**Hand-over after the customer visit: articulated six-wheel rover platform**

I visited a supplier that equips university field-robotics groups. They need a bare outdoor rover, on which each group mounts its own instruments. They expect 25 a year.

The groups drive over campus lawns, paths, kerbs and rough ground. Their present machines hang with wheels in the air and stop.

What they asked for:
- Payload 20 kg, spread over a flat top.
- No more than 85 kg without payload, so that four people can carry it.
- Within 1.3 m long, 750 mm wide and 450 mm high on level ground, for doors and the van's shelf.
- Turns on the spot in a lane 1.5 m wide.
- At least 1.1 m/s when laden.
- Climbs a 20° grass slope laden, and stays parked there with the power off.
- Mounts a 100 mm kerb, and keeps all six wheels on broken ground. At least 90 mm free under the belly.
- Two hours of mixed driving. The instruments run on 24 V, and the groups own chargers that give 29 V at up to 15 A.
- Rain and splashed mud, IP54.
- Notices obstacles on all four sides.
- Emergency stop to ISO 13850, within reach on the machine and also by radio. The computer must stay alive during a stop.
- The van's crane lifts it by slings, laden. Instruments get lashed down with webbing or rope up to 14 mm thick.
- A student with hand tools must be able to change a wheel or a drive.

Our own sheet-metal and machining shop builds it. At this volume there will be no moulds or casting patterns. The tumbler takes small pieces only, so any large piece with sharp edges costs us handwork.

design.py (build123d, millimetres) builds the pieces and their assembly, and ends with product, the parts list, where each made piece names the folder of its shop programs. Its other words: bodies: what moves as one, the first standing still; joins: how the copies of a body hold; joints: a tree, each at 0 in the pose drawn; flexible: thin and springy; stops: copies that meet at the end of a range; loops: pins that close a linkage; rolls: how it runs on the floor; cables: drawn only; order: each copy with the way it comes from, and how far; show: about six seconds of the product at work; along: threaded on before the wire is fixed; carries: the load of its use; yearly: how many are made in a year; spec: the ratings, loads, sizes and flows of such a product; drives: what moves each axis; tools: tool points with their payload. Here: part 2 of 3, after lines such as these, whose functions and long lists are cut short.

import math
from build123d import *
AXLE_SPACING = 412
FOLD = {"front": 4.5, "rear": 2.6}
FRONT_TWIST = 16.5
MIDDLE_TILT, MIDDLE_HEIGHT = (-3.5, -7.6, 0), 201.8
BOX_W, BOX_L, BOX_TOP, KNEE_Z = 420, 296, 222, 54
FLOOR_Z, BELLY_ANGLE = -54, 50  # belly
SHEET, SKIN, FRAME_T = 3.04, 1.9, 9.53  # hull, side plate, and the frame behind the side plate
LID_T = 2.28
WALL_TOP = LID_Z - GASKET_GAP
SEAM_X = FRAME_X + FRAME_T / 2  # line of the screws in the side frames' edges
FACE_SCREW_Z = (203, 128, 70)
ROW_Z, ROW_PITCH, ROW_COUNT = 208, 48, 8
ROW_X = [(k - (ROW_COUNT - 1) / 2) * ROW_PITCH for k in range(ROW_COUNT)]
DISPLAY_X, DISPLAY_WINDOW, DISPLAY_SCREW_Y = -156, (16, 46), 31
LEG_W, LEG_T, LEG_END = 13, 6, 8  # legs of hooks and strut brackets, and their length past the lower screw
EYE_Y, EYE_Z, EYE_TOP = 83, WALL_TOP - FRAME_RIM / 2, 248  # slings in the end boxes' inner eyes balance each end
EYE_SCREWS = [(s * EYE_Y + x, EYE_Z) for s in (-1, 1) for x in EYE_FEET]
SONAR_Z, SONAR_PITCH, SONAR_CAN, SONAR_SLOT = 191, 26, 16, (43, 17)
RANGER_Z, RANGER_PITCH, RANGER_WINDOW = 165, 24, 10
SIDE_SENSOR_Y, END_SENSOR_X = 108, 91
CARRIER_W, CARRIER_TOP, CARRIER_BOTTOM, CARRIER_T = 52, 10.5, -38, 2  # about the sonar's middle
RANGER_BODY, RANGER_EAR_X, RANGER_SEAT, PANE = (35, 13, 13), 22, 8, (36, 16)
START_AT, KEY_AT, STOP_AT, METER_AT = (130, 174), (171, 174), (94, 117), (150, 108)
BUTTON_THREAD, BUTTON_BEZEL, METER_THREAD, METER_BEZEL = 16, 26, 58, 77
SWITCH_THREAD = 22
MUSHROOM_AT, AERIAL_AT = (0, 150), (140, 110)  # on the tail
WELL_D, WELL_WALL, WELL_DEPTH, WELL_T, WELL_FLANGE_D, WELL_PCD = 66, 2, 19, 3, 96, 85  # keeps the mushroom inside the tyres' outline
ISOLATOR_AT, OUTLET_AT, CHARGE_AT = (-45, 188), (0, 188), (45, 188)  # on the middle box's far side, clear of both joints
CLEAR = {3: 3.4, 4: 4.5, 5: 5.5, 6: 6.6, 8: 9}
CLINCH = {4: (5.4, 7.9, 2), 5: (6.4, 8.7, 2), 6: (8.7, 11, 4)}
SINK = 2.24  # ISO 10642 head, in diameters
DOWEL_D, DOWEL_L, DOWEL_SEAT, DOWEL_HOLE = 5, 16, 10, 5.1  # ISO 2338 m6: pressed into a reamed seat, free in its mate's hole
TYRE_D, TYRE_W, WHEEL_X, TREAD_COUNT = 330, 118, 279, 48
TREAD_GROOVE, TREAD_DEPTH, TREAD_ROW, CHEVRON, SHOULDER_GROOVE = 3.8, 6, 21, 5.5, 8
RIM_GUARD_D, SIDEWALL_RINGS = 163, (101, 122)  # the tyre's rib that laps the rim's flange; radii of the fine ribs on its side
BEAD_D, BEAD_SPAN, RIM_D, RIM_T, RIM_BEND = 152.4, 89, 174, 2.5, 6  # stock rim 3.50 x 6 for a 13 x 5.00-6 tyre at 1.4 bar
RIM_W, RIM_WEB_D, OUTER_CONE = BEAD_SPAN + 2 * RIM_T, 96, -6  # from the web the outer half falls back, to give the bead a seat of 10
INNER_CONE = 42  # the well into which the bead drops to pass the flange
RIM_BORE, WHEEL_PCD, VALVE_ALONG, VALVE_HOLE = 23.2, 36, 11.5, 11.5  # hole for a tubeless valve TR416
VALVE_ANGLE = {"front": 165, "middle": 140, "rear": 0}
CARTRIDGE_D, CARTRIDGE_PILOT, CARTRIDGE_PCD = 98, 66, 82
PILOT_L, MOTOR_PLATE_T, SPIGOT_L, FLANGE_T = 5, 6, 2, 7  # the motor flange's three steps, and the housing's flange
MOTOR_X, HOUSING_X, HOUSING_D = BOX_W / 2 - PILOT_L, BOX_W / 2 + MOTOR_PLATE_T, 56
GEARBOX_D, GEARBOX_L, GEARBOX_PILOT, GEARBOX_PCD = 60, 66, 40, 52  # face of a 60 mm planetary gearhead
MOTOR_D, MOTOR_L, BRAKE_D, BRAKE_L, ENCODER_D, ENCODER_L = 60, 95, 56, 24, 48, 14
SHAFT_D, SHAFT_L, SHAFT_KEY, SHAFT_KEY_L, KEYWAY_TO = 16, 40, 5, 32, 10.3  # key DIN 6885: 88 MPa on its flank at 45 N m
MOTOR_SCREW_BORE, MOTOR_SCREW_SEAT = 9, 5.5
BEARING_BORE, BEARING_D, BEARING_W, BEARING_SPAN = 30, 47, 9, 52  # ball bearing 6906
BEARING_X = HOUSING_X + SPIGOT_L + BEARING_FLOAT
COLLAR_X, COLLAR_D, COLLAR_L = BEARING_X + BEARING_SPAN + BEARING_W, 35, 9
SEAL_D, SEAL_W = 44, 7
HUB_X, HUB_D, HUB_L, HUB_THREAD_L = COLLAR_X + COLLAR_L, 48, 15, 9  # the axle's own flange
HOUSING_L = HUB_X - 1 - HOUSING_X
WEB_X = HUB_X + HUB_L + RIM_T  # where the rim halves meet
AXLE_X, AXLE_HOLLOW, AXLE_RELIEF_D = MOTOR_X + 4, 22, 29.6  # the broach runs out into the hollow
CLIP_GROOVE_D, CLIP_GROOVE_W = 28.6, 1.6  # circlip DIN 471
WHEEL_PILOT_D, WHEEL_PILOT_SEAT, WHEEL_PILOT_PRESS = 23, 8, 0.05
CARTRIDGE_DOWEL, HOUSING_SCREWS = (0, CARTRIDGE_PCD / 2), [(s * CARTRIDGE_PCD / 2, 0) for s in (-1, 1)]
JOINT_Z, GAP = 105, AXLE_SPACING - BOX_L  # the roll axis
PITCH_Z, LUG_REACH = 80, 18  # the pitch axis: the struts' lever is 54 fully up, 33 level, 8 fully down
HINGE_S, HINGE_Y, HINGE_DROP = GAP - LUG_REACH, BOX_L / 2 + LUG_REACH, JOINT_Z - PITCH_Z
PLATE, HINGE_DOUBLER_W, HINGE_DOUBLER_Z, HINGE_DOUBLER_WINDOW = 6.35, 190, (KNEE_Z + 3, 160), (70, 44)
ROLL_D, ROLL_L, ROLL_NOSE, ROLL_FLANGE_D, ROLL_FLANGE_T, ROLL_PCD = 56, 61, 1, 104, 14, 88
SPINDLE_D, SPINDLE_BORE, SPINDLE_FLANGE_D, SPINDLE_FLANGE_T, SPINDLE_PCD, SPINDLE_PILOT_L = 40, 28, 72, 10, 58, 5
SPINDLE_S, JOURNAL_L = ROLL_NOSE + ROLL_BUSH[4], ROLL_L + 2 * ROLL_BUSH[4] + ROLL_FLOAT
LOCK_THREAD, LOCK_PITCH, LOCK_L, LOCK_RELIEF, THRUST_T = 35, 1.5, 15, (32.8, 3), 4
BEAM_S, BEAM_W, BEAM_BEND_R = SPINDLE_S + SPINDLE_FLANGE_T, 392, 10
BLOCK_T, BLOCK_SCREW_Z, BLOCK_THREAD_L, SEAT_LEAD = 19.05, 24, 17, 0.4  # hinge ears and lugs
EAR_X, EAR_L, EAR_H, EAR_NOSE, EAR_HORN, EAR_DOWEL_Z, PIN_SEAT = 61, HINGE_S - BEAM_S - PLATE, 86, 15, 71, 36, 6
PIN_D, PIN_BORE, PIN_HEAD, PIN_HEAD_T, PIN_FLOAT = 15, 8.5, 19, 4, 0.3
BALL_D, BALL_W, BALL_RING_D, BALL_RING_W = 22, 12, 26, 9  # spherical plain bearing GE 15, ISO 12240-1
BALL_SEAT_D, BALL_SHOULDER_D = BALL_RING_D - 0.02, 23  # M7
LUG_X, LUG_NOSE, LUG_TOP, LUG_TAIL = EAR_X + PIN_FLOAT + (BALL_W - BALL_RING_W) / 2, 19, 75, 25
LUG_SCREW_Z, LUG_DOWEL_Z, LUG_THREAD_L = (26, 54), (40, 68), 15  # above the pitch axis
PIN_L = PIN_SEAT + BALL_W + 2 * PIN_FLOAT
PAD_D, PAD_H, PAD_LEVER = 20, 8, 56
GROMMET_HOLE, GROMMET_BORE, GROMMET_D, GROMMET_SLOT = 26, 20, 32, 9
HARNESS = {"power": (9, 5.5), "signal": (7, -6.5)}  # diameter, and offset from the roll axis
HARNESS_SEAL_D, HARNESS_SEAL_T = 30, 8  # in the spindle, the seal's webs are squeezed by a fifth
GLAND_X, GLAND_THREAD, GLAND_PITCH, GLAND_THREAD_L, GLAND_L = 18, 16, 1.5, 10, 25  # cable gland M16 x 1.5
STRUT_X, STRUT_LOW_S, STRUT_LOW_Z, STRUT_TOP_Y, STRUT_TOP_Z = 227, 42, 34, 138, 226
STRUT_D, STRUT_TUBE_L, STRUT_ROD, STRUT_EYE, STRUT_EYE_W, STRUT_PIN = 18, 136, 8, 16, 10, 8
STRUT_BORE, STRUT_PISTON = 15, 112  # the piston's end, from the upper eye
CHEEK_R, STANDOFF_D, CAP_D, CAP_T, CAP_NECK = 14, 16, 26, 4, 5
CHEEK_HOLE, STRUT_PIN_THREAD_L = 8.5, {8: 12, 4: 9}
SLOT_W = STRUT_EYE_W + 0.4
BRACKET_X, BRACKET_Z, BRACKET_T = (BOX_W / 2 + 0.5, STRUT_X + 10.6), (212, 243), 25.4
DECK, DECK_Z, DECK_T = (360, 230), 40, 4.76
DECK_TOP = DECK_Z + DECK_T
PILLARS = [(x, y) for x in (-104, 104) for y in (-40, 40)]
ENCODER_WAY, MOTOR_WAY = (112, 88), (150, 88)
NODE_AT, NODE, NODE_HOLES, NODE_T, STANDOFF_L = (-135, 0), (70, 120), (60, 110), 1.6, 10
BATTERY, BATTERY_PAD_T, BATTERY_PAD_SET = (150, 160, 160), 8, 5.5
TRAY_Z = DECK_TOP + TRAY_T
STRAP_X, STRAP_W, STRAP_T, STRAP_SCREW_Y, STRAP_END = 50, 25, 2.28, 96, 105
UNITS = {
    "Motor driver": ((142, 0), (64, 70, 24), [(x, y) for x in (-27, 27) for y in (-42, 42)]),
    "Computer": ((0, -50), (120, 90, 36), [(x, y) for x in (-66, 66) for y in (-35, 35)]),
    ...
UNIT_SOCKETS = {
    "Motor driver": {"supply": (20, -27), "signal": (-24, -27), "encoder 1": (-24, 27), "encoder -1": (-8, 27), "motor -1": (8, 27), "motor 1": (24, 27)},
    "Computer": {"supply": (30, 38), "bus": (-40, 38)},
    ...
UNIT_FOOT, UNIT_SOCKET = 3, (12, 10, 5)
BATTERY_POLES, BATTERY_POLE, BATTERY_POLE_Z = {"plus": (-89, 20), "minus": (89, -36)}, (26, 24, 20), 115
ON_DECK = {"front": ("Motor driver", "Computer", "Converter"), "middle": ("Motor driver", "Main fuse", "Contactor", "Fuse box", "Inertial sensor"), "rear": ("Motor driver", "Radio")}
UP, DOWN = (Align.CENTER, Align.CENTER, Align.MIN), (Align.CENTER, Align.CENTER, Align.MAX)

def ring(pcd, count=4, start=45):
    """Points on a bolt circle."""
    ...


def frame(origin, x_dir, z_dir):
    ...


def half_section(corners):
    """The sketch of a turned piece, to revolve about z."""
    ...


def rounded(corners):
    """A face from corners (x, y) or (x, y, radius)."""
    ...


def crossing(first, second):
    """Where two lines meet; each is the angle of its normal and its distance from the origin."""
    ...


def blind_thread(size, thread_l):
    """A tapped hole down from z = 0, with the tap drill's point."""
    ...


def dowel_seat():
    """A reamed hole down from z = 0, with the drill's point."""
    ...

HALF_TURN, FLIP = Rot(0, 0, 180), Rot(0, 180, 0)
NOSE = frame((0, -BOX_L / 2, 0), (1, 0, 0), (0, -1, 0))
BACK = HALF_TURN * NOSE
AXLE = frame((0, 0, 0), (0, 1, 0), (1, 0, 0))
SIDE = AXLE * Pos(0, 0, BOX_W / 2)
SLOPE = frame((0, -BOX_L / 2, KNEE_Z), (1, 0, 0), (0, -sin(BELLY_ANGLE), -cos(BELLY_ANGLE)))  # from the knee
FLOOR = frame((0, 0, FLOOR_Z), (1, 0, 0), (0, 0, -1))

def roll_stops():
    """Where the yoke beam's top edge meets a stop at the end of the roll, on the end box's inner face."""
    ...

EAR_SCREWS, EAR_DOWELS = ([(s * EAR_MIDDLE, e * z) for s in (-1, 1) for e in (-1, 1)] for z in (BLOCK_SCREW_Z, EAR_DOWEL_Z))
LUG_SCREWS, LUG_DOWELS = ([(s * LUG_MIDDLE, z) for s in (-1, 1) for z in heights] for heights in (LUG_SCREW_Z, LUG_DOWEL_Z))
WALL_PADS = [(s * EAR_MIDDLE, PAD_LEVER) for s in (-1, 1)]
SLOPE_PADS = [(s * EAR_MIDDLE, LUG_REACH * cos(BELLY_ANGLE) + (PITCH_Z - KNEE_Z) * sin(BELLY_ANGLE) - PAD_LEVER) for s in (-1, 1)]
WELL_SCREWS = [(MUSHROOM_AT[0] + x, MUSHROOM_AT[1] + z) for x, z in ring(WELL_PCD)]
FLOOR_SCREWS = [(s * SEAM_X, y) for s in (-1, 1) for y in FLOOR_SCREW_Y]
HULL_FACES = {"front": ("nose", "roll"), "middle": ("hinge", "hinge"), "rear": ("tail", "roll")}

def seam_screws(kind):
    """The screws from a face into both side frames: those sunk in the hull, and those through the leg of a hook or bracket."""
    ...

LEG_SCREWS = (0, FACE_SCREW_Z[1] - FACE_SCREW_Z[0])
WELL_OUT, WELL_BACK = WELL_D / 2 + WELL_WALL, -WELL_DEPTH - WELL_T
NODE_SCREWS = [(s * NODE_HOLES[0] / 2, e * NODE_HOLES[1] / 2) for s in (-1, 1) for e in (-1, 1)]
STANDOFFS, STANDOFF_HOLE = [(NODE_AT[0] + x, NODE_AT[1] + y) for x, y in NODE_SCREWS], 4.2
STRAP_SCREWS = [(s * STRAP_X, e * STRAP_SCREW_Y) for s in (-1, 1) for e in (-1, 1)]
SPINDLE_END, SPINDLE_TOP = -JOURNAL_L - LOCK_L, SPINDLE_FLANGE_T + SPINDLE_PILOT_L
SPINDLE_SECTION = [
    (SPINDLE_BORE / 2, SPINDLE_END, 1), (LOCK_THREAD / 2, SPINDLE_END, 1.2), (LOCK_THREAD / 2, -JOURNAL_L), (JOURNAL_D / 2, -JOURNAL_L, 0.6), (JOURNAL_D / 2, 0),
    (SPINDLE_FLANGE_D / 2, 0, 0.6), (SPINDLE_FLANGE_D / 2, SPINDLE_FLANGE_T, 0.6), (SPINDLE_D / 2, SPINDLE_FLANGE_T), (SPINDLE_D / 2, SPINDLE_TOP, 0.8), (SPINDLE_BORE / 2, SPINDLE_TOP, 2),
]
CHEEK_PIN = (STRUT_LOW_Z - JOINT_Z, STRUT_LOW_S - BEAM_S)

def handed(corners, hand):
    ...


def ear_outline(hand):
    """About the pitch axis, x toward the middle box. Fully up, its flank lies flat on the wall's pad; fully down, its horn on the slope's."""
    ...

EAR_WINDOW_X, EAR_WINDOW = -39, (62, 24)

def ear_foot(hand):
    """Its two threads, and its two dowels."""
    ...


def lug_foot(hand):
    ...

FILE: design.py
def hinge_ear(hand):
    """The origin is on the pitch axis, in its outer face."""
    threads, dowels = ear_foot(hand)
    with BuildPart() as part:
        with BuildSketch():
            add(ear_outline(hand))
            with Locations((EAR_WINDOW_X, hand * HINGE_DROP)):
                SlotOverall(*EAR_WINDOW, rotation=90, mode=Mode.SUBTRACT)
        extrude(amount=-BLOCK_T)
        CounterBoreHole(8 / 2, PIN_D / 2, PIN_SEAT)
        Cone(PIN_D / 2 - SEAT_LEAD, PIN_D / 2 + SEAT_LEAD, 2 * SEAT_LEAD, align=DOWN, mode=Mode.SUBTRACT)
        with Locations(*threads):
            add(blind_thread(8, BLOCK_THREAD_L), mode=Mode.SUBTRACT)
        with Locations(*dowels):
            add(dowel_seat(), mode=Mode.SUBTRACT)
    return part.part


def make_left_hinge_ear():
    return hinge_ear(1)


def make_right_hinge_ear():
    return hinge_ear(-1)


def lug_outline(hand):
    """About the pitch axis, x away from the wall. Its tail lies above the axis, where the wall has room for screws."""
    tail, nose, shoulder = (0, LUG_TAIL - LUG_REACH), (0, LUG_NOSE), (45, LUG_NOSE)
    corners = [
        (-LUG_REACH, LUG_TOP, 1), (-LUG_REACH, -LUG_NOSE, 1), (LUG_NOSE, -LUG_NOSE, LUG_NOSE - 1), (*crossing(nose, shoulder), LUG_NOSE - 1),
        (*crossing(shoulder, tail), 10), (tail[1], LUG_TOP, 12),
    ]
    return handed(corners, hand)


def hinge_lug(hand):
    """The origin is on the pitch axis, in the face from which the bearing is pressed in."""
    threads, dowels = lug_foot(hand)
    with BuildPart() as part:
        extrude(lug_outline(hand), -BLOCK_T)
        CounterBoreHole(BALL_SHOULDER_D / 2, BALL_SEAT_D / 2, BALL_RING_W)
        Cone(BALL_SEAT_D / 2 - SEAT_LEAD, BALL_SEAT_D / 2 + SEAT_LEAD, 2 * SEAT_LEAD, align=DOWN, mode=Mode.SUBTRACT)
        with Locations(*threads):
            add(blind_thread(8, LUG_THREAD_L), mode=Mode.SUBTRACT)
        with Locations(*dowels):
            add(dowel_seat(), mode=Mode.SUBTRACT)
    return part.part


def make_left_hinge_lug():
    return hinge_lug(1)


def make_right_hinge_lug():
    return hinge_lug(-1)


PIN_JOURNAL_D, PIN_ROOT = PIN_D - 0.03, 0.5
PITCH_PIN_SECTION = [(PIN_BORE / 2, 0), (PIN_JOURNAL_D / 2, 0, 0.8), (PIN_JOURNAL_D / 2, PIN_L, PIN_ROOT), (PIN_HEAD / 2, PIN_L, 0.4), (PIN_HEAD / 2, PIN_L + PIN_HEAD_T, 0.8), (PIN_BORE / 2, PIN_L + PIN_HEAD_T)]


def make_pitch_pin():
    with BuildPart() as part:
        revolve(half_section(PITCH_PIN_SECTION), Axis.Z)
    return part.part


STANDOFF_REACH, STRUT_JOURNAL_D = STRUT_X - SLOT_W / 2 - BEAM_W / 2, STRUT_PIN - 0.06
STRUT_PIN_L = STANDOFF_REACH + SLOT_W
STRUT_PIN_SECTION = [(0, 0), (STANDOFF_D / 2, 0, 0.4), (STANDOFF_D / 2, STANDOFF_REACH, 0.4), (STRUT_JOURNAL_D / 2, STANDOFF_REACH), (STRUT_JOURNAL_D / 2, STRUT_PIN_L, 0.3), (0, STRUT_PIN_L)]


def make_strut_pin():
    """Screwed to the cheek at its foot; the cap's screw goes into its journal."""
    with BuildPart() as part:
        revolve(half_section(STRUT_PIN_SECTION), Axis.Z)
        for size, end in ((8, FLIP), (4, Pos(0, 0, STRUT_PIN_L))):
            with Locations(end):
                add(blind_thread(size, STRUT_PIN_THREAD_L[size]), mode=Mode.SUBTRACT)
    return part.part


CAP_SINK = (SINK * 4 - CLEAR[4]) / 2
STRUT_CAP_SECTION = [(CLEAR[4] / 2, 0), (STANDOFF_D / 2, 0, 0.4), (STANDOFF_D / 2, CAP_NECK), (CAP_D / 2, CAP_NECK, 0.4), (CAP_D / 2, CAP_NECK + CAP_T, 0.8), (CLEAR[4] / 2, CAP_NECK + CAP_T, CAP_SINK)]


def make_strut_cap():
    with BuildPart() as part:
        revolve(half_section(STRUT_CAP_SECTION), Axis.Z)
    return part.part


BRACKET_PIN = (STRUT_X - SEAM_X, STRUT_TOP_Z - FACE_SCREW_Z[0], STRUT_TOP_Y - BOX_L / 2)
BRACKET_STEP = BRACKET_X[0] - SEAM_X


def bracket_outline(hand):
    """Seen from the joint, about its upper screw; hand is 1 or -1."""
    outer, (low, top) = BRACKET_X[1] - SEAM_X, (z - FACE_SCREW_Z[0] for z in BRACKET_Z)
    near, far, roof, foot = BRACKET_PIN[0] - SLOT_W / 2, BRACKET_PIN[0] + SLOT_W / 2, top - 4, LEG_SCREWS[1] - LEG_END
    corners = [
        (-LEG_W / 2, foot, 6), (LEG_W / 2, foot, 6), (LEG_W / 2, -40, 20), (near, -8, 10), (near, roof, 5), (far, roof, 5), (far, low, 2), (outer, low, 2),
        (outer, top, 3), (BRACKET_STEP, top, 2), (BRACKET_STEP, low + 4, 6), (-LEG_W / 2, low + 4, 6),
    ]
    return rounded([(hand * x, *rest) for x, *rest in corners])


def bracket_pin(hand):
    return frame((hand * BRACKET_PIN[0], *BRACKET_PIN[1:]), (0, 1, 0), (hand, 0, 0))


def strut_bracket(hand):
    with BuildPart() as part:
        with BuildSketch(Plane.XY.offset(LEG_T)):
            add(bracket_outline(hand))
        extrude(amount=-BRACKET_T)
        with Locations((hand * (BRACKET_STEP - 50), 0)):
            Box(100, 200, BRACKET_T, align=DOWN, mode=Mode.SUBTRACT)
        with Locations((0, BRACKET_Z[0] - FACE_SCREW_Z[0] - 100)):
            Box(100, 200, BRACKET_T, align=DOWN, mode=Mode.SUBTRACT)
        with Locations(*[(0, y, LEG_T) for y in LEG_SCREWS]):
            CounterSinkHole(CLEAR[4] / 2, SINK * 4 / 2, LEG_T, 90)
        with Locations(bracket_pin(hand)):
            Cylinder(STRUT_PIN / 2, 20, align=UP, mode=Mode.SUBTRACT)
            Cylinder(6 / 2, 20, align=DOWN, mode=Mode.SUBTRACT)
    return part.part


def make_left_strut_bracket():
    return strut_bracket(1)


def make_right_strut_bracket():
    return strut_bracket(-1)


# ================================================================ Bought parts
def turned(corners):
    with BuildPart() as part:
        revolve(half_section(corners), Axis.Z)
    return part.part


def tube(bore, outside, length):
    return turned([(bore / 2, 0), (outside / 2, 0), (outside / 2, length), (bore / 2, length)])


def socket_screw(head, size, length, key, top):
    with BuildPart() as part:
        revolve(half_section([(0, -length), (size / 2, -length, 0.1 * size), *head, (0, top)]), Axis.Z)
        with BuildSketch(Plane.XY.offset(top)):
            RegularPolygon(key / 2, 6, major_radius=False)
        extrude(amount=-0.4 * size, mode=Mode.SUBTRACT)
    return part.part


def make_cap_screw(size, length):
    head, key = {3: (5.5, 2.5), 4: (7, 3), 5: (8.5, 4), 6: (10, 5), 8: (13, 6)}[size]
    return socket_screw([(size / 2, 0), (head / 2, 0), (head / 2, size, 0.1 * size)], size, length, key, size)


def make_button_screw(size, length):
    head, high, key = {3: (5.7, 1.65, 2), 4: (7.6, 2.2, 2.5), 5: (9.5, 2.75, 3), 8: (14, 4.4, 5)}[size]
    return socket_screw([(size / 2, 0), (head / 2, 0), (head / 2, 0.15 * high), (0.44 * head, 0.45 * high), (0.34 * head, 0.78 * high), (0.22 * head, high)], size, length, key, high)


def make_sunk_screw(size, length):
    return socket_screw([(size / 2, -(SINK - 1) * size / 2), (SINK * size / 2, 0)], size, length, {3: 2, 4: 2.5, 5: 3}[size], 0)


SHOULDER_L, SHOULDER_THREAD_L = 16, 11  # ISO 7379; its tip ends inside the bracket, clear of the lid's way


def make_shoulder_screw():
    shoulder = STRUT_JOURNAL_D / 2
    return socket_screw([(3, 0), (shoulder, 0), (shoulder, SHOULDER_L), (6.5, SHOULDER_L), (6.5, SHOULDER_L + 5.5, 0.6)], 6, SHOULDER_THREAD_L, 4, SHOULDER_L + 5.5)


def make_tapping_screw():
    return turned([(0, -9.5), (0.3, -9.5), (1.45, -7.2), (1.45, 0), (2.75, 0), (2.75, 2.4, 1), (0, 2.4)])


def make_clinch_nut(size):
    shank, body, high = CLINCH[size]
    return turned([(size / 2, -0.9), (shank / 2, -0.9), (shank / 2, 0), (body / 2, 0), (body / 2, high), (size / 2, high)])


def make_nut(size, flats, high):
    with BuildPart() as part:
        with BuildSketch():
            RegularPolygon(flats / 2, 6, major_radius=False)
        extrude(amount=high)
        Hole(size / 2)
    return part.part


def make_slotted_nut(size, outside, high):
    with BuildPart() as part:
        add(tube(size, outside, high))
        with PolarLocations(outside / 2, 4):
            Box(4, 5, high, align=UP, mode=Mode.SUBTRACT)
    return part.part


def make_bush(bore, outside, length, flange, flange_t, press):
    """Flanged bronze bush, with its flange on z = 0."""
    seat = (outside + press) / 2
    return turned([(bore / 2, -length, 0.4), (seat, -length, 0.4), (seat, 0), (flange / 2, 0), (flange / 2, flange_t), (bore / 2, flange_t, 0.8)])


def make_lip_seal():
    lip, outer = COLLAR_D / 2 - 0.2, SEAL_D / 2 + 0.05
    return turned([(outer, 0, 0.4), (outer, SEAL_W), (lip + 0.8, SEAL_W), (lip + 0.8, 4), (lip, 2.5), (lip + 1, 1), (lip + 2.2, 1), (lip + 2.2, 5.5), (outer - 1.2, 5.5), (outer - 1.2, 0)])


def make_circlip():
    root = CLIP_GROOVE_D / 2
    with BuildPart() as part:
        with BuildSketch():
            with Locations((0.7, 0)):
                Circle(root + 2.8)
            with GridLocations(0, 6.4, 1, 2):
                with Locations((-root - 2.2, 0)):
                    Circle(2.4)
                    Circle(1, mode=Mode.SUBTRACT)
            Circle(root, mode=Mode.SUBTRACT)
            Rectangle(2 * root, 1.4, align=(Align.MAX, Align.CENTER), mode=Mode.SUBTRACT)
        extrude(amount=CLIP_GROOVE_W - 0.1)
    return part.part


def make_dowel():
    return turned([(0, 0), (DOWEL_D / 2, 0, 0.5), (DOWEL_D / 2, DOWEL_L, 0.5), (0, DOWEL_L)])


def make_pitch_bearing_ring():
    """The origin of both the bearing's parts is its centre."""
    with BuildPart() as part:
        Cylinder(BALL_RING_D / 2, BALL_RING_W)
        chamfer(part.edges().filter_by(GeomType.CIRCLE), 0.3)
        Sphere(BALL_D / 2 + 0.03, mode=Mode.SUBTRACT)
    return part.part


def make_pitch_bearing_ball():
    with BuildPart() as part:
        Sphere(BALL_D / 2)
        Box(BALL_D, BALL_D, BALL_W, mode=Mode.INTERSECT)
        Hole(PIN_D / 2)
        for end in (Location(), FLIP):
            with Locations(end * Pos(0, 0, BALL_W / 2)):
                Cone(PIN_D / 2 - SEAT_LEAD, PIN_D / 2 + SEAT_LEAD, 2 * SEAT_LEAD, align=DOWN, mode=Mode.SUBTRACT)
    return part.part


def make_gland(lead_d):
    """Drawn tight on its lead; z = 0 is the face that seals on the wall."""
    flats, barrel = 19, GLAND_THREAD / 2
    with BuildPart() as part:
        revolve(half_section([(0, -GLAND_THREAD_L), (barrel, -GLAND_THREAD_L, 0.8), (barrel, 7), (flats / 2 - 0.2, 7), (flats / 2 - 0.2, GLAND_L, 3), (0, GLAND_L)]), Axis.Z)
        for z, high in ((0, 4), (7, 11)):
            with BuildSketch(Plane.XY.offset(z)):
                RegularPolygon(flats / 2, 6, major_radius=False)
            extrude(amount=high)
        Hole(lead_d / 2)
    return part.part


GEARBOX_THREAD_L, GEARBOX_PILOT_L, SHAFT_INSIDE = 10, 3, 16
PLANET_CARRIER_D, PLANET_CARRIER_T = 30, 4


def make_motor_gearhead():
    """Planetary, two stages, 40:1; z = 0 is its mounting face."""
    pilot = GEARBOX_PILOT / 2 - 0.02
    with BuildPart() as part:
        revolve(half_section([(0, -GEARBOX_L), (GEARBOX_D / 2, -GEARBOX_L, 1), (GEARBOX_D / 2, 0, 0.6), (pilot, 0), (pilot, GEARBOX_PILOT_L, 0.4), (0, GEARBOX_PILOT_L)]), Axis.Z)
        with Locations((0, 0, -SHAFT_INSIDE)):
            Cylinder(SHAFT_D / 2 + 0.02, SHAFT_INSIDE + GEARBOX_PILOT_L, align=UP, mode=Mode.SUBTRACT)
            Cylinder(PLANET_CARRIER_D / 2 + 0.2, PLANET_CARRIER_T + 0.2, align=UP, mode=Mode.SUBTRACT)
        with Locations(*ring(GEARBOX_PCD, start=0)):
            Hole(5 / 2, GEARBOX_THREAD_L)
    return part.part


def make_motor_shaft():
    """In one with the last planet carrier, and with its fitted key."""
    shaft, foot = SHAFT_D / 2 - 0.015, 0.1 - SHAFT_INSIDE
    with BuildPart() as part:
        revolve(half_section([(0, foot), (shaft, foot), (shaft, SHAFT_L, 0.6), (0, SHAFT_L)]), Axis.Z)
        with Locations((0, 0, foot)):
            Cylinder(PLANET_CARRIER_D / 2, PLANET_CARRIER_T, align=UP)
        with Locations((0, 0, SHAFT_L - 2)):
            Box(KEYWAY_TO - 0.3, SHAFT_KEY - 0.03, SHAFT_KEY_L, align=(Align.MIN, Align.CENTER, Align.MAX))
    return part.part


BRAKE_X = MOTOR_X - GEARBOX_L - MOTOR_L
ENCODER_X = BRAKE_X - BRAKE_L
DRIVE_SOCKET_R, MOTOR_SOCKET = 29, 14  # both sockets lie inside the motor's outline, and pass the side frame's hole


def motor_can(diameter, length):
    """The section of one stage of the gearmotor, down from z = 0."""
    return half_section([(0, -length), (diameter / 2, -length, 1.5), (diameter / 2, 0, 0.5), (0, 0)])


def make_motor():
    """Its socket takes the plug of the three phases and the brake."""
    with BuildPart() as part:
        revolve(motor_can(MOTOR_D, MOTOR_L), Axis.Z)
        with Locations(Plane.YZ.location * Pos(0, MOTOR_SOCKET - MOTOR_L, DRIVE_SOCKET_R)):
            Box(MOTOR_D, 22, 12, mode=Mode.SUBTRACT)
            Cylinder(7, 6, align=DOWN)
    return part.part


def make_brake():
    with BuildPart() as part:
        revolve(motor_can(BRAKE_D, BRAKE_L), Axis.Z)
    return part.part


def make_encoder():
    with BuildPart() as part:
        revolve(motor_can(ENCODER_D, ENCODER_L), Axis.Z)
        with Locations(Plane.YZ.location * Pos(0, -ENCODER_L / 2)):
            Cylinder(5, DRIVE_SOCKET_R, align=UP)
    return part.part


OUTER_RIM = (OUTER_CONE, WHEEL_X + RIM_W / 2 - WEB_X)  # height of the cone, depth
INNER_RIM = (INNER_CONE, WEB_X - WHEEL_X + RIM_W / 2)
DISH_R = BEAD_D / 2 - RIM_T
CONE_ANGLE = math.degrees(math.atan2(OUTER_CONE, DISH_R - RIM_WEB_D / 2))
VALVE_SEAT = Pos(RIM_WEB_D / 2, 0, RIM_T) * Rot(0, -CONE_ANGLE, 0) * Pos(VALVE_ALONG, 0, -RIM_T)  # on the tyre's side of the outer cone


def rim_dish(cone, depth):
    """The line (r, z) of a rim half's hollow side; z = 0 is the face where the halves meet."""
    with BuildLine() as dish:
        FilletPolyline((RIM_BORE / 2, RIM_T), (RIM_WEB_D / 2, RIM_T), (DISH_R, RIM_T + cone), (DISH_R, depth), (RIM_D / 2, depth + 1), radius=RIM_BEND)
    return dish.wire()


def rim_half(sizes, valve):
    with BuildPart() as part:
        with BuildSketch(Plane.XZ):
            make_face(rim_dish(*sizes).offset_2d(RIM_T, side=Side.RIGHT, closed=True).edges())
        revolve(axis=Axis.Z)
        with Locations(*ring(WHEEL_PCD)):
            Hole(CLEAR[6] / 2, 2 * RIM_T)
        if valve:
            with Locations(VALVE_SEAT):
                Cylinder(VALVE_HOLE / 2, 4 * RIM_T, mode=Mode.SUBTRACT)
    return part.part


def make_outer_rim():
    return rim_half(OUTER_RIM, valve=True)


def make_inner_rim():
    return rim_half(INNER_RIM, valve=False)


CASING = [(BEAD_D / 2, 33), (90, 42), (104, 50), (120, 53), (136, 50), (149, 39), (155, 21)]  # inside of the tyre


def make_tyre():
    """Turf tread: three rows of chevron blocks between two rows of shoulder lugs."""
    top, side, seat, bead = TYRE_D / 2, TYRE_W / 2, BEAD_D / 2, BEAD_SPAN / 2
    crown, shoulder, rib = (top - 3.2, 1.5 * TREAD_ROW), (top - 31, side - 1), (top - 37, side - 1)
    guard, flange, lap = (RIM_GUARD_D / 2 + 9, side - 5), RIM_D / 2 + 0.3, RIM_W / 2 + 1.1
    with BuildPart() as part:
        with BuildSketch(Plane.XZ):
            with BuildLine():
                ThreePointArc(crown, (top - 10.5, side - 13), shoulder)
                Polyline(shoulder, (shoulder[0] - 3, side), rib)
                wall = ThreePointArc(rib, (112, side - 1), guard)
                Polyline(guard, (guard[0] - 2, guard[1] + 0.6), (RIM_GUARD_D / 2, lap + 2), (RIM_GUARD_D / 2, lap), (flange, lap), (flange, bead + 1), (seat + 3, bead), (seat, bead - 3), CASING[0])
                mirror(about=Plane.XZ)
                ThreePointArc(crown, (top, 0), (crown[0], -crown[1]))
                Spline(*CASING, (top - 9, 0), *[(r, -z) for r, z in CASING[::-1]])
            make_face()
            for r in SIDEWALL_RINGS:
                z = wall.intersect(Axis((r, 0, 0), (0, 1, 0))).vertex().Y
                with Locations((r, z), (r, -z)):
                    Circle(0.8)
            for row, sunk in ((0.5, 0), (1.5, 2.5)):
                with Locations(*[(top - TREAD_DEPTH - sunk, s * row * TREAD_ROW) for s in (-1, 1)]):
                    Rectangle(2 * TREAD_DEPTH, TREAD_GROOVE, align=(Align.MIN, Align.CENTER), mode=Mode.SUBTRACT)
        revolve(axis=Axis.Z)
        step, grooves = 360 / TREAD_COUNT, []
        for row in (-1, 0, 1):
            way, half = (1 if row else -1), TREAD_ROW / 2
            line = [(way * (CHEVRON * (k == 0) - CHEVRON / 2), row * TREAD_ROW + k * half) for k in (-1, 0, 1)]
            chevron = rounded([(u + TREAD_GROOVE * 0.6, z) for u, z in line] + [(u - TREAD_GROOVE * 0.6, z) for u, z in line[::-1]])
            grooves.append(Rot(0, 0, step / 2 * abs(row)) * Solid.extrude(Plane.YZ.offset(top - TREAD_DEPTH + 0.6 - 1.2 * abs(row)) * chevron, (2 * TREAD_DEPTH, 0, 0)))
        # The grooves between the shoulder lugs taper toward the side
        taper = rounded([(top, -SHOULDER_GROOVE / 2), (top, SHOULDER_GROOVE / 2), (shoulder[0], 0.5), (shoulder[0], -0.5)])
        for s in (-1, 1):
            lug = rounded([(top - 8, s * crown[1]), (top - 17, s * (side - 14), 20), (top - 30, s * side), (top, s * side), (top, s * crown[1])])
            grooves.append(Solid.extrude(Plane.XZ.offset(-SHOULDER_GROOVE) * lug, (0, -2 * SHOULDER_GROOVE, 0)) & Solid.extrude(taper, (0, 0, s * TYRE_W)))
        add([Rot(0, 0, k * step) * cut for k in range(TREAD_COUNT) for cut in grooves], mode=Mode.SUBTRACT)
    return part.part


VALVE_D, VALVE_L, VALVE_CAP_L = 7.7, 26, 9


def make_valve():
    """Tubeless, clamped in the rim between its foot and its nut."""
    hole, stem = VALVE_HOLE / 2, VALVE_D / 2
    return turned([(0, -2), (hole + 1.2, -2), (hole + 1.2, 0), (hole, 0), (hole, RIM_T), (hole + 1, RIM_T), (hole + 1, RIM_T + 3, 0.8), (stem, RIM_T + 3), (stem, VALVE_L), (0, VALVE_L)])


def make_valve_cap():
    stem, foot = VALVE_D / 2, VALVE_L + 2 - VALVE_CAP_L
    return turned([(stem, foot), (stem + 1, foot), (stem + 1, VALVE_L + 2, 1), (0, VALVE_L + 2), (0, VALVE_L), (stem, VALVE_L)])


def make_strut_tube():
    """Centring damper, from its lower eye along z; the eye's axis is x."""
    with BuildPart() as part:
        revolve(half_section([(0, 5), (4, 5), (4, 11), (STRUT_D / 2, 11, 1.5), (STRUT_D / 2, STRUT_TUBE_L, 1.5), (STRUT_ROD / 2 + 0.03, STRUT_TUBE_L), (STRUT_ROD / 2 + 0.03, STRUT_TUBE_L - 12), (STRUT_BORE / 2, STRUT_TUBE_L - 12), (STRUT_BORE / 2, 50), (0, 50)]), Axis.Z)
        Cylinder(STRUT_EYE / 2, STRUT_EYE_W, rotation=(0, 90, 0))
        Cylinder(STRUT_PIN / 2, STRUT_D, rotation=(0, 90, 0), mode=Mode.SUBTRACT)
    return part.part


def make_strut_rod():
    """With its piston, down from the upper eye."""
    piston = STRUT_BORE / 2 - 0.03
    return turned([(0, -STRUT_PISTON), (piston, -STRUT_PISTON), (piston, 8 - STRUT_PISTON), (STRUT_ROD / 2, 8 - STRUT_PISTON), (STRUT_ROD / 2, -20), (0, -20)])


def make_strut_eye():
    with BuildPart() as part:
        Cylinder(STRUT_EYE_W / 2 - 0.3, 20, align=DOWN)
        Cylinder(STRUT_EYE / 2, STRUT_EYE_W, rotation=(0, 90, 0))
        Cylinder(STRUT_PIN / 2, STRUT_D, rotation=(0, 90, 0), mode=Mode.SUBTRACT)
    return part.part


STUD_L = 9


def make_pitch_pad():
    """Polyurethane on an M6 stud."""
    return turned([(0, -STUD_L), (3, -STUD_L, 0.5), (3, 0), (PAD_D / 2, 0), (PAD_D / 2, PAD_H, 1), (0, PAD_H)])


def make_deck_grommet():
    # It is slit, and goes round the leads
    hole, bore, outer, wall = GROMMET_HOLE / 2, GROMMET_BORE / 2, GROMMET_D / 2, DECK_T
    return turned([(bore, 2.5, 1), (outer, 2.5, 1), (outer, 0), (hole, 0), (hole, -wall), (hole + 1.2, -wall), (hole - 0.5, -wall - 2.5), (bore, -wall - 2.5, 1)])


SONAR_BOARD, SONAR_CAN_L, SONAR_PLUG, RANGER_PLUG = (45, 20, 1.6), 13, (10, 5, 6), (10, 8, 6)


def make_sonar():
    """Its board stands on z = 0, and its cans look down."""
    with BuildPart() as part:
        Box(*SONAR_BOARD, align=UP)
        Box(*SONAR_PLUG, align=UP)
        with GridLocations(SONAR_PITCH, 0, 2, 1):
            Cylinder(SONAR_CAN / 2, SONAR_CAN_L, align=DOWN)
            with Locations((0, 0, -SONAR_CAN_L)):
                Hole(SONAR_CAN / 2 - 1.5, 1.2)
    return part.part


def make_ranger():
    with BuildPart() as part:
        Box(*RANGER_BODY, align=UP)
        with BuildSketch(Plane.XY.offset(RANGER_SEAT)):
            SlotOverall(2 * RANGER_EAR_X + 7, 7)
        extrude(amount=1.5)
        with GridLocations(2 * RANGER_EAR_X, 0, 2, 1):
            Hole(3.2 / 2)
        with GridLocations(RANGER_PITCH, 0, 2, 1):
            Hole(3.5, 1.5)
        with Locations((0, -RANGER_BODY[1] / 2, RANGER_BODY[2])):
            Box(*RANGER_PLUG, align=DOWN)
    return part.part


DISPLAY_BODY, DISPLAY_THREAD_L = (22, 72, 10), 7


def make_display():
    with BuildPart() as part:
        Box(*DISPLAY_BODY, align=DOWN)
        with BuildSketch():
            RectangleRounded(DISPLAY_WINDOW[0] - 0.6, DISPLAY_WINDOW[1] - 0.6, 1.5)
        extrude(amount=LID_T + 0.5)
        with GridLocations(0, 2 * DISPLAY_SCREW_Y, 1, 2):
            Hole(3 / 2, DISPLAY_THREAD_L)
    return part.part


BUTTON_L, SWITCH_L, METER_L, AERIAL_L, CHARGE_L = 28, 40, 38, 14, 24  # behind the panel
BEZEL_H, METER_WELL = 6, 54


def make_button_body():
    return turned([(0, -BUTTON_L), (BUTTON_THREAD / 2, -BUTTON_L), (BUTTON_THREAD / 2, 0), (BUTTON_BEZEL / 2, 0), (BUTTON_BEZEL / 2, BEZEL_H, 2.5), (7, BEZEL_H), (7, 2), (0, 2)])


def make_button_cap():
    return turned([(0, 2), (7, 2), (7, BEZEL_H + 3, 1.5), (0, BEZEL_H + 3)])


def make_key_barrel():
    with BuildPart() as part:
        add(turned([(0, 2), (7, 2), (7, BEZEL_H + 1, 0.8), (0, BEZEL_H + 1)]))
        with Locations((0, 0, BEZEL_H + 1)):
            Box(1.8, 8, 4, align=DOWN, mode=Mode.SUBTRACT)
    return part.part


def make_meter_case():
    return turned([(0, -METER_L), (METER_THREAD / 2, -METER_L, 2), (METER_THREAD / 2, 0), (METER_BEZEL / 2, 0), (METER_BEZEL / 2, BEZEL_H + 1, 3), (METER_WELL / 2, BEZEL_H + 1, 2.5), (METER_WELL / 2, -4), (0, -4)])


def make_meter_dial():
    with BuildPart() as part:
        with Locations((0, 0, -4)):
            Cylinder(METER_WELL / 2, 1, align=UP)
        with Locations((0, 0, -3)):
            with PolarLocations(22, 11, -30, 240, endpoint=True):
                Box(7, 1.2, 0.4, align=DOWN, mode=Mode.SUBTRACT)
            Cylinder(4, 2, align=UP)
            Box(22, 1.6, 1.5, rotation=(0, 0, 50), align=(Align.MIN, Align.CENTER, Align.MIN))
    return part.part


def make_meter_glass():
    with BuildPart() as part:
        with BuildSketch(Plane.XZ):
            with BuildLine():
                Polyline((0, 7), (0, 2), (METER_WELL / 2, 2), (METER_WELL / 2, 4.5))
                TangentArc((0, 7), (METER_WELL / 2, 4.5), tangent=(1, 0))
            make_face()
        revolve(axis=Axis.Z)
    return part.part


def panel_part(thread, length, *front):
    """A part with a threaded barrel behind the panel at z = 0; front is its outline before the panel."""
    return turned([(0, -length), (thread / 2, -length, 0.5), (thread / 2, 0), *front, (0, front[-1][1])])


def make_mushroom_button():
    return panel_part(SWITCH_THREAD, SWITCH_L, (15, 0), (15, 8, 1), (8, 8), (8, 16), (20, 16), (20, 27, 4))


def make_aerial():
    return panel_part(BUTTON_THREAD, AERIAL_L, (24, 0), (24, 14, 5))


def make_charge_socket():
    return panel_part(SWITCH_THREAD, CHARGE_L, (15, 0), (15, 3), (12, 3), (12, 12, 1.5))


def make_isolator():
    with BuildPart() as part:
        add(panel_part(SWITCH_THREAD, SWITCH_L, (15, 0), (15, 5, 1)))
        Box(8, 28, 16, align=UP)
    return part.part


def make_battery():
    with BuildPart() as part:
        Box(*BATTERY, align=UP)
        chamfer(part.edges(), 3)
        with Locations(*[(math.copysign(BATTERY[0] / 2 + 10, x), y, BATTERY_POLE_Z) for x, y in BATTERY_POLES.values()]):
            Box(*BATTERY_POLE, align=UP)
    return part.part


def make_unit(name):
    """A cased electrical unit on its foot, with its sockets; computer and driver have cooling fins."""
    _, case, holes = UNITS[name]
    with BuildPart() as part:
        with BuildSketch():
            RectangleRounded(*[max(case[k], 2 * holes[-1][k] + 10) for k in (0, 1)], 3)
            with Locations(*holes):
                Circle(CLEAR[3] / 2, mode=Mode.SUBTRACT)
        extrude(amount=UNIT_FOOT)
        with BuildSketch():
            RectangleRounded(*case[:2], 18 if name == "Contactor" else 3)
        extrude(amount=case[2])
        if name in ("Computer", "Motor driver"):
            with Locations((0, 0, case[2])):
                with GridLocations(8, 0, int(case[0] / 8) - 3, 1):
                    Box(4, case[1] - 30, 6, align=DOWN, mode=Mode.SUBTRACT)
        with Locations(*[(x, y, case[2]) for x, y in UNIT_SOCKETS[name].values()]):
            Box(*UNIT_SOCKET, align=UP)
    return part.part


# ================================================================ Where each copy stands, and how it gets there
# Seams, motor flanges, roll housings, hinge doublers and the stop well are bedded in non-setting sealant, which is not drawn
# Machine screws go in with medium thread locker, which also seals those that pierce a box; it is not listed
# Labels at the end boxes' inner eyes mark them for the slings; they are neither drawn nor listed
PLACES, BODIES, JOINS, JOINTS, STOPS, LOOPS, DRIVES, ROLLING = {}, {"rear": []}, [], [], [], [], [], []
LEVEL = Pos(0, 0, MIDDLE_HEIGHT) * Rot(*MIDDLE_TILT)
TOWARD = {"front": LEVEL, "rear": LEVEL * HALF_TURN}  # the middle box, with its -y face to that end
HINGE = {end: TOWARD[end] * Pos(0, -HINGE_Y, PITCH_Z) for end in TOWARD}
YOKE = {end: HINGE[end] * Rot(FOLD[end], 0, 0) * Pos(0, HINGE_Y - AXLE_SPACING, -PITCH_Z) for end in TOWARD}
TWIST = {"front": FRONT_TWIST, "rear": math.degrees(math.atan2(Plane(YOKE["rear"]).x_dir.Z, Plane(YOKE["rear"]).z_dir.Z))}
BOX = {"middle": TOWARD["rear"], **{end: YOKE[end] * Pos(0, 0, JOINT_Z) * Rot(0, TWIST[end], 0) * Pos(0, 0, -JOINT_Z) for end in TOWARD}}
JOINT = BACK * Pos(0, JOINT_Z)
SIDES, HANDS = {1: Location(), -1: HALF_TURN}, {1: "Left", -1: "Right"}


def point(place, at=(0, 0, 0)):
    return [round(v, 3) for v in (place * Pos(*at)).position]


def way(place, move):
    return [round(v, 5) for v in (place * Pos(*move)).position - place.position]


def copies(piece, body, *places):
    """Records copies of a piece on a body, and gives their names."""
    known = PLACES.setdefault(piece, [])
    names = [f"{piece}-{len(known) + k + 1}" for k in range(len(places))]
    known.extend(places)
    BODIES.setdefault(body, []).extend(names)
    return names


def at(place, points, z=0):
    return [place * Pos(x, y, z) for x, y in points]


def put(names, place=None, *moves):
    """A step of the order; the moves lead from the copies' seat outward, in the frame of place."""
    moves = [way(place, move if isinstance(move, tuple) else (0, 0, move)) for move in moves]
    if len(moves) == 1:
        travel = Vector(moves[0]).length
        return {"put": names, "from": [v / travel for v in moves[0]], "travel": round(travel, 1)}
    return {"put": names, "path": moves} if moves else {"put": names}


def group(name, steps, place=None, *moves):
    return [{"group": name, "steps": steps}, put([f"@{name}"], place, *moves)]


def join(kind, names, host):
    JOINS.extend([name, host[0], kind] for name in names)
    return names


def wheel_name(box, hand):
    return f"{box} {'left' if (hand > 0) == (box == 'front') else 'right'} wheel"


def wheel_frame(box, hand):
    return BOX[box] * SIDES[hand] * AXLE * Rot(0, 0, VALVE_ANGLE[box])


def sensor_station(box, wall, thickness, host, name):
    """Sonar and ranger on their carrier; wall is the frame outside, at the sonar's middle."""
    seat = wall * Pos(0, 0, -thickness) * FLIP
    low = seat * Pos(0, RANGER_Z - SONAR_Z, CARRIER_T)
    carrier = join("glue", copies("Sensor carrier", box, seat), host)
    steps = [
        put(carrier),
        put(join("glue", copies("Sonar", box, seat * Pos(0, 0, CARRIER_T)), carrier), seat, 30),  # bedded in silicone, which peels off to change it
        put(copies("Infrared ranger", box, low), seat, 20),
        put(copies("Ranger screw", box, *at(low, [(-RANGER_EAR_X, 0), (RANGER_EAR_X, 0)], RANGER_SEAT + 1.5)), seat, 15),
    ]
    pane = join("glue", copies("Ranger pane", box, low * Pos(0, 0, -CARRIER_T)), host)
    return [put(pane, seat, 40), *group(name, steps, seat, 40)]

def drive_cartridge(box, hand):
    """Axle, bearing housing and gearmotor, screwed together on the bench. Each bearing is pressed on by its inner ring."""
    wheel, axis, spin = wheel_name(box, hand), BOX[box] * SIDES[hand] * AXLE, wheel_frame(box, hand)
    fixed = lambda piece, x: copies(piece, box, axis * Pos(0, 0, x))
    turning = lambda piece, x: copies(piece, wheel, spin * Pos(0, 0, x))
    stage = lambda piece, x: copies(piece, box, axis * Pos(0, 0, x) * SIDES[hand])
    housing, axle, gearbox, shaft = fixed("Bearing housing", HOUSING_X), turning("Stub axle", AXLE_X), fixed("Motor gearhead", MOTOR_X), turning("Motor shaft", MOTOR_X)
    bearing = lambda x: fixed("Bearing outer ring", x) + join("press", turning("Bearing inner ring", x), axle)
    sealed = [put(housing), put(join("press", fixed("Lip seal", HOUSING_X + HOUSING_L - SEAL_W), housing), axis, 20)]
    motor = [
        put(gearbox + shaft + stage("Motor", BRAKE_X + MOTOR_L) + stage("Brake", BRAKE_X) + stage("Encoder", ENCODER_X)),
        put(fixed("Motor flange", MOTOR_X), axis, 50),
        put(copies("Motor screw", box, *at(axis, ring(GEARBOX_PCD, start=0), MOTOR_X + MOTOR_SCREW_SEAT)), axis, 55),
    ]
    JOINTS.append({"name": wheel, "type": "hinge", "on": box, "moves": wheel, "at": point(axis, (0, 0, WHEEL_X)), "axis": way(BOX[box], (1 if box == "front" else -1, 0, 0))})
    # 250 W at 3000 rpm is 0.8 N m; through 40:1 at 94 %, 30 N m at 75 rpm. The driver's 18.5 A limit gives 45 N m.
    # Rated, the six wheels turn the rover on the spot with 300 N m; laden on asphalt, the tyres resist with 165 to 230.
    # Each brake holds 40 N m at its wheel. All the weight is on braked tyres, so it parks on any slope that it can climb.
    DRIVES.append({"joint": wheel, "by": gearbox + shaft, "rated": 30, "peak": 45, "speed": 450, "brake": True})
    return [
        put(axle),
        put(join("press", turning("Wheel pilot", HUB_X + HUB_L - WHEEL_PILOT_SEAT), axle), axis, 20),
        *group(f"{wheel} housing", sealed, axis, -95),
        put(bearing(BEARING_X + BEARING_SPAN), axis, -85),
        put(turning("Bearing spacer", BEARING_X + BEARING_W), axis, -75),
        put(bearing(BEARING_X), axis, -30),
        put(join("snap", turning("Circlip", BEARING_X - CLIP_GROOVE_W + 0.1), axle), axis, -20),
        *group(f"{wheel} motor", motor, axis, -50),
        put(copies("Housing screw", box, *at(axis, HOUSING_SCREWS, HOUSING_X + FLANGE_T)), axis, 90),
    ]


def side_wall(box, hand):
    """A side frame with its plate and sensors."""
    wall, name = BOX[box] * SIDES[hand] * SIDE, wheel_name(box, hand).replace("wheel", "side")
    back = wall * Pos(0, 0, -SKIN - FRAME_T)
    side_frame = copies("Side frame", box, back)
    plate = copies("Service plate" if (box, hand) == ("middle", 1) else "Side plate", box, wall * Pos(0, 0, -SKIN))
    steps = [put(side_frame), put(join("press", copies("Dowel", box, back * Pos(CARTRIDGE_DOWEL)), side_frame), wall, 30), put(join("glue", plate, side_frame), wall, 30)]
    for k, y in enumerate((-SIDE_SENSOR_Y, SIDE_SENSOR_Y)):
        steps += sensor_station(box, wall * Pos(y, SONAR_Z), SKIN, plate, f"{name} sensors {k + 1}")
    steps.append(put(copies("Tie eye", box, *at(wall, [(-EYE_Y, EYE_Z), (EYE_Y, EYE_Z)])), wall, 40))
    steps.append(put(copies("Leg screw", box, *at(wall, EYE_SCREWS, LEG_T)), wall, 50))
    return group(name, steps, wall, 60)


def wheel_drive(box, hand):
    """It goes in through the wall without its leads, which are plugged to it from inside."""
    wall = BOX[box] * SIDES[hand] * SIDE
    steps = group(f"{wheel_name(box, hand)} drive", drive_cartridge(box, hand), wall, 230)
    return steps + [put(copies("Cartridge screw", box, *at(wall, ring(CARTRIDGE_PCD), MOTOR_PLATE_T + FLANGE_T)), wall, 110)]


def equipped_deck(box):
    """It comes down over the drives when their leads are on."""
    base = BOX[box]
    plate = copies("Middle deck" if box == "middle" else "End deck", box, base * Pos(0, 0, DECK_Z))
    board = base * Pos(*NODE_AT, DECK_Z + STANDOFF_L)
    steps = [put(plate), put(join("press", copies("Standoff", box, *at(base, STANDOFFS, DECK_Z)), plate), base, -20)]
    if box == "middle":
        steps.append(put(join("press", copies("Clinch nut M5", box, *[place * FLIP for place in at(base, STRAP_SCREWS, DECK_Z)]), plate), base, -15))
    steps = group(f"{box} deck", steps, base, 200) + [
        put(copies("Deck screw", box, *at(base, PILLARS, DECK_TOP)), base, 200),
        put(join("snap", copies("Deck grommet", box, *at(base, (ENCODER_WAY, MOTOR_WAY), DECK_TOP)), plate), base, 200),
        put(copies("Node board", box, board), base, 200),
        put(copies("Board screw", box, *at(board, NODE_SCREWS, NODE_T)), base, 200),
    ]
    for unit in ON_DECK[box]:
        seat = base * Pos(*UNITS[unit][0], DECK_TOP)
        steps += [put(copies(unit, box, seat), base, 200), put(copies("Unit screw", box, *at(seat, UNITS[unit][2], UNIT_FOOT)), base, 200)]
    if box == "middle":
        tray = copies("Battery tray", box, base * Pos(0, 0, DECK_TOP))
        steps += [
            *group("battery tray", [put(tray), put(join("glue", copies("Battery pad", box, base * Pos(0, 0, TRAY_Z)), tray), base, 40)], base, 200),
            put(copies("Battery", box, base * Pos(0, 0, TRAY_Z + BATTERY_PAD_SET)), base, 200),
            put(copies("Battery strap", box, *at(base, [(-STRAP_X, 0), (STRAP_X, 0)], TRAY_Z)), base, 200),
            put(copies("Strap screw", box, *at(base, STRAP_SCREWS, TRAY_Z + STRAP_T)), base, 200),
        ]
    return steps


def panel_parts(box):
    """Buttons, meter and sockets go in from outside; a nut behind the wall holds each."""
    wall, thickness, steps = (BOX[box] * SIDE, SKIN, []) if box == "middle" else (BOX[box] * NOSE, SHEET, [])
    fitted = {
        "front": [(START_AT, "Button nut", "Start button", "Start button cap"), (KEY_AT, "Button nut", "Key switch", "Key barrel"), (STOP_AT, "Button nut", "Stop button", "Stop button cap"), (METER_AT, "Meter nut", "Meter case", "Meter dial", "Meter glass")],
        "middle": [(ISOLATOR_AT, "Switch nut", "Isolator"), (OUTLET_AT, "Switch nut", "Instrument outlet"), (CHARGE_AT, "Switch nut", "Charge socket")],
        "rear": [(AERIAL_AT, "Button nut", "Aerial")],
    }
    for spot, nut, *parts in fitted[box]:
        seat = wall * Pos(*spot)
        steps.append(put([name for part in parts for name in copies(part, box, seat)], wall, 60))
        steps.append(put(copies(nut, box, seat * Pos(0, 0, -thickness) * FLIP), wall, -50, (0, 200, 0)))
    return steps


def emergency_stop():
    tail = BOX["rear"] * NOSE
    well = tail * Pos(*MUSHROOM_AT)
    steps = [
        put(copies("Stop well", "rear", well)),
        put(copies("Mushroom button", "rear", well * Pos(0, 0, -WELL_DEPTH)), tail, 70),
        put(copies("Switch nut", "rear", well * Pos(0, 0, WELL_BACK) * FLIP), tail, -50),
    ]
    return group("emergency stop", steps, tail, 80) + [put(copies("Well screw", "rear", *at(tail, WELL_SCREWS, WELL_T)), tail, 30)]


def roll_bearing(end, shell):
    """The end box's half of a joint."""
    joint = BOX[end] * JOINT
    nose = joint * Pos(0, 0, ROLL_NOSE)
    housing = copies("Roll housing", end, nose)
    bushed = [put(housing)] + [put(join("press", copies("Roll bush", end, place), housing), place, 30) for place in (nose, nose * Pos(0, 0, -ROLL_L) * FLIP)]
    stops = at(BOX[end] * BACK, roll_stops())
    steps = [
        put(copies("Roll doubler", end, joint * Pos(0, 0, -SHEET - PLATE)), joint, -30, (0, 200, 0)),
        *group(f"{end} roll housing", bushed, joint, -40, (0, 200, 0)),
        put(copies("Roll housing screw", end, *at(joint, ring(ROLL_PCD))), joint, 40),
        put(join("glue", copies("Wiper ring", end, joint), shell), joint, 20),
    ]
    for k, stop in enumerate(stops):
        steps += group(f"{end} roll stop {k + 1}", [put(copies("Stop post", end, stop)), put(copies("Stop sleeve", end, stop), stop, -30)], joint, 20)
    return steps + [put(copies("Stop screw", end, *[stop * Pos(0, 0, -SHEET - PLATE) * FLIP for stop in stops]), joint, -30, (0, 100, 0))]


POWER_SIDE = {"front": -1, "rear": 1}  # between the boxes, the power lead lies on the fuse box's side


def dowelled(block, body, seats):
    """The steps that press a hinge block's dowels into its foot."""
    return [put(block)] + [put(join("press", copies("Dowel", body, seat * Pos(0, 0, -DOWEL_SEAT)), block), seat, 20) for seat in seats]


def pitch_lugs(end):
    """The middle box's half of a joint. Dowels place the lugs, and their spherical bearings take up what error is left."""
    wall, slope = TOWARD[end] * NOSE * Pos(0, PITCH_Z), TOWARD[end] * SLOPE
    steps = [put(copies("Hinge doubler", "middle", wall * Pos(0, 0, -SHEET - PLATE)), wall, -30, (0, 200, 0))]
    steps += [put(copies("Pitch pad", "middle", *at(place, pads)), place, 20) for place, pads in ((wall, WALL_PADS), (slope, SLOPE_PADS))]
    for hand in SIDES:
        seat = wall * frame((hand * LUG_X, 0, LUG_REACH), (0, 0, 1), (-hand, 0, 0))
        lug, centre = copies(f"{HANDS[hand]} hinge lug", "middle", seat), seat * Pos(0, 0, -BALL_RING_W / 2)
        bearing = join("press", copies("Pitch bearing ring", "middle", centre), lug) + copies("Pitch bearing ball", f"{end} yoke", centre)
        fitted = dowelled(lug, "middle", [seat * place for place in lug_foot(hand)[1]]) + [put(bearing, seat, 30)]
        steps += group(f"{end} {HANDS[hand].lower()} lug", fitted, wall, 30)
    return steps + [put(copies("Lug screw", "middle", *at(wall * Pos(0, 0, -SHEET - PLATE) * FLIP, LUG_SCREWS)), wall, -50, (0, 200, 0))]


def harness_glands(end):
    """They go in from inside, after the deck, so that the leads are free to bend on both sides of the pitch axis."""
    wall = TOWARD[end] * NOSE * Pos(0, PITCH_Z, -SHEET - PLATE)
    return [put(copies(f"{name.title()} gland", "middle", wall * Pos(math.copysign(GLAND_X, POWER_SIDE[end] * aside), 0) * FLIP), wall, -20) for name, (_, aside) in HARNESS.items()]


def walled_hull(box, shell):
    """The hull with its nuts, pillars and side walls, and the hooks or brackets that share their screws."""
    base, steps = BOX[box], [put(shell)]
    nuts = {"front": [], "middle": [(6, turn * SLOPE, SLOPE_PADS) for turn in SIDES.values()], "rear": [(4, NOSE, WELL_SCREWS)]}
    for size, wall, spots in nuts[box]:
        steps.append(put(join("press", copies(f"Clinch nut M{size}", box, *[place * FLIP for place in at(base * wall, spots, -SHEET)]), shell), base * wall, -20))
    steps += [put(copies("Deck pillar", box, *at(base, PILLARS, FLOOR_Z + SHEET)), base, 290), put(copies("Pillar screw", box, *at(base * FLOOR, PILLARS)), base, -30)]
    for hand in SIDES:
        steps += side_wall(box, hand)
    for turn, kind in zip(SIDES.values(), HULL_FACES[box]):
        face, (sunk, legs) = base * turn * NOSE, seam_screws(kind)
        steps.append(put(copies("Hull screw", box, *at(face, sunk)), face, 50))
        for hand in SIDES if legs else ():
            seat = face * Pos(hand * SEAM_X, FACE_SCREW_Z[0])
            if kind == "roll":
                steps.append(put(copies("Tie hook", box, seat * Rot(0, -90, 0)), face, 40))
            else:
                steps.append(put(copies(f"{HANDS[hand]} strut bracket", box, seat), face, 60))
        if legs:
            steps.append(put(copies("Leg screw", box, *at(face, legs, LEG_T)), face, 50))
    return steps + [put(copies("Floor screw", box, *at(base * FLOOR, FLOOR_SCREWS)), base, -30)]


def equipped_box(box):
    """A box with all that it holds, its lid still off."""
    base = BOX[box]
    shell = copies(f"{box.title()} hull", box, base)
    steps = walled_hull(box, shell) + wheel_drive(box, 1) + wheel_drive(box, -1)
    if box == "middle":
        steps += pitch_lugs("front") + pitch_lugs("rear") + equipped_deck(box) + harness_glands("front") + harness_glands("rear")
    else:
        steps += equipped_deck(box) + roll_bearing(box, shell)
        for k, x in enumerate((-END_SENSOR_X, END_SENSOR_X)):
            steps += sensor_station(box, base * NOSE * Pos(x, SONAR_Z), SHEET, shell, f"{box} face sensors {k + 1}")
    steps += panel_parts(box) + (emergency_stop() if box == "rear" else [])
    for turn in SIDES.values():
        steps.append(put(copies("Lid rail", box, base * turn * Pos(0, SHEET - BOX_L / 2, WALL_TOP) * FLIP), base, 40))
        steps.append(put(copies("Rail screw", box, *at(base * turn * NOSE, [(x, ROW_Z) for x in ROW_X])), base * turn * NOSE, 50))
    return steps


def across(joint, hand, x, y, s):
    """A frame at the side of a joint, z pointing outward."""
    return joint * frame((hand * x, y, s), (0, 0, 1), (hand, 0, 0))


SEAL_S = SPINDLE_S + SPINDLE_TOP - SPINDLE_SECTION[-1][2]  # outer face of the harness seal in the spindle


def yoke(end):
    """Built on the bench, pushed into the end box and locked from inside."""
    body, joint = f"{end} yoke", YOKE[end] * JOINT
    lock = joint * Pos(0, 0, SPINDLE_S - JOURNAL_L) * FLIP
    beam = copies("Yoke beam", body, joint * Pos(0, 0, BEAM_S))
    spindle = copies("Spindle", body, joint * Pos(0, 0, SPINDLE_S))
    steps = [
        put(beam),
        put(spindle, joint, -30),
        put(copies("Spindle screw", body, *at(joint, ring(SPINDLE_PCD, 6, 30), BEAM_S + PLATE)), joint, 60),
        put(join("press", copies("Harness seal", body, joint * SIDES[-POWER_SIDE[end]] * Pos(0, 0, SEAL_S - HARNESS_SEAL_T)), spindle), joint, 30),
    ]
    for hand in SIDES:
        cheek = across(joint, hand, BEAM_W / 2, CHEEK_PIN[0], STRUT_LOW_S)
        steps += [put(copies("Strut pin", body, cheek), cheek, 60), put(copies("Strut pin screw", body, cheek * Pos(0, 0, -PLATE) * FLIP), cheek, -40)]
        seat = across(joint, -hand, EAR_X, -HINGE_DROP, HINGE_S)
        ear = dowelled(copies(f"{HANDS[hand]} hinge ear", body, seat), body, [seat * place for place in ear_foot(hand)[1]])
        steps += group(f"{end} {HANDS[hand].lower()} ear", ear, joint, 60)
    steps.append(put(copies("Ear screw", body, *at(joint * Pos(0, 0, BEAM_S) * FLIP, EAR_SCREWS)), joint, -130))
    inside = BOX[end] * JOINT
    return group(body, steps, joint, 120) + [
        put(copies("Thrust washer", body, lock), inside, -20, (0, 160, 0)),
        put(copies("Locknut", body, lock * Pos(0, 0, THRUST_T)), inside, -18, (0, 160, 0)),
    ]


def coupling(end):
    """Pitch pins and struts between a yoke and the middle box. A strut rests at the length that it has on level ground, and goes on unloaded."""
    body, joint, steps = f"{end} yoke", YOKE[end] * JOINT, []
    for hand in SIDES:
        pin = across(joint, hand, EAR_X - PIN_SEAT, -HINGE_DROP, HINGE_S)
        steps += [put(copies("Pitch pin", body, pin), pin, 320), put(copies("Pitch pin screw", body, pin * Pos(0, 0, PIN_L + PIN_HEAD_T)), pin, 320)]
        cheek = across(joint, hand, BEAM_W / 2, CHEEK_PIN[0], STRUT_LOW_S)
        cap = cheek * Pos(0, 0, STRUT_PIN_L)
        low, top = Vector(point(cheek, (0, 0, STRUT_X - BEAM_W / 2))), Vector(point(TOWARD[end], (-hand * STRUT_X, -STRUT_TOP_Y, STRUT_TOP_Z)))
        out, axis = Vector(way(cheek, (0, 0, 1))), (top - low).normalized()
        name = f"{end} {'left' if out.X > 0 else 'right'} strut"
        strut = copies("Strut tube", name, frame(low, out, axis)) + copies("Strut rod", f"{name} rod", frame(top, out, axis)) + copies("Strut eye", f"{name} rod", frame(top, out, axis))
        swung_in = {"at": list(low), "axis": way(HINGE[end], (-1, 0, 0)), "angle": 8}
        steps += [
            {**put(strut, cheek, 140), "turn": swung_in},
            put(copies("Strut cap", body, cap), cheek, 120),
            put(copies("Strut cap screw", body, cap * Pos(0, 0, CAP_NECK + CAP_T)), cheek, 160),
            put(copies("Shoulder screw", "middle", frame(top - out * SLOT_W / 2, axis, out)), cheek, 140),
        ]
        JOINTS.append({"name": name, "type": "hinge", "on": body, "moves": name, "at": list(low), "axis": list(out)})
        JOINTS.append({"name": f"{name} rod", "type": "slide", "on": name, "moves": f"{name} rod", "at": list(low), "axis": list(axis)})
        LOOPS.append({"between": [f"{name} rod", "middle"], "at": list(top), "axis": list(out)})
    return steps
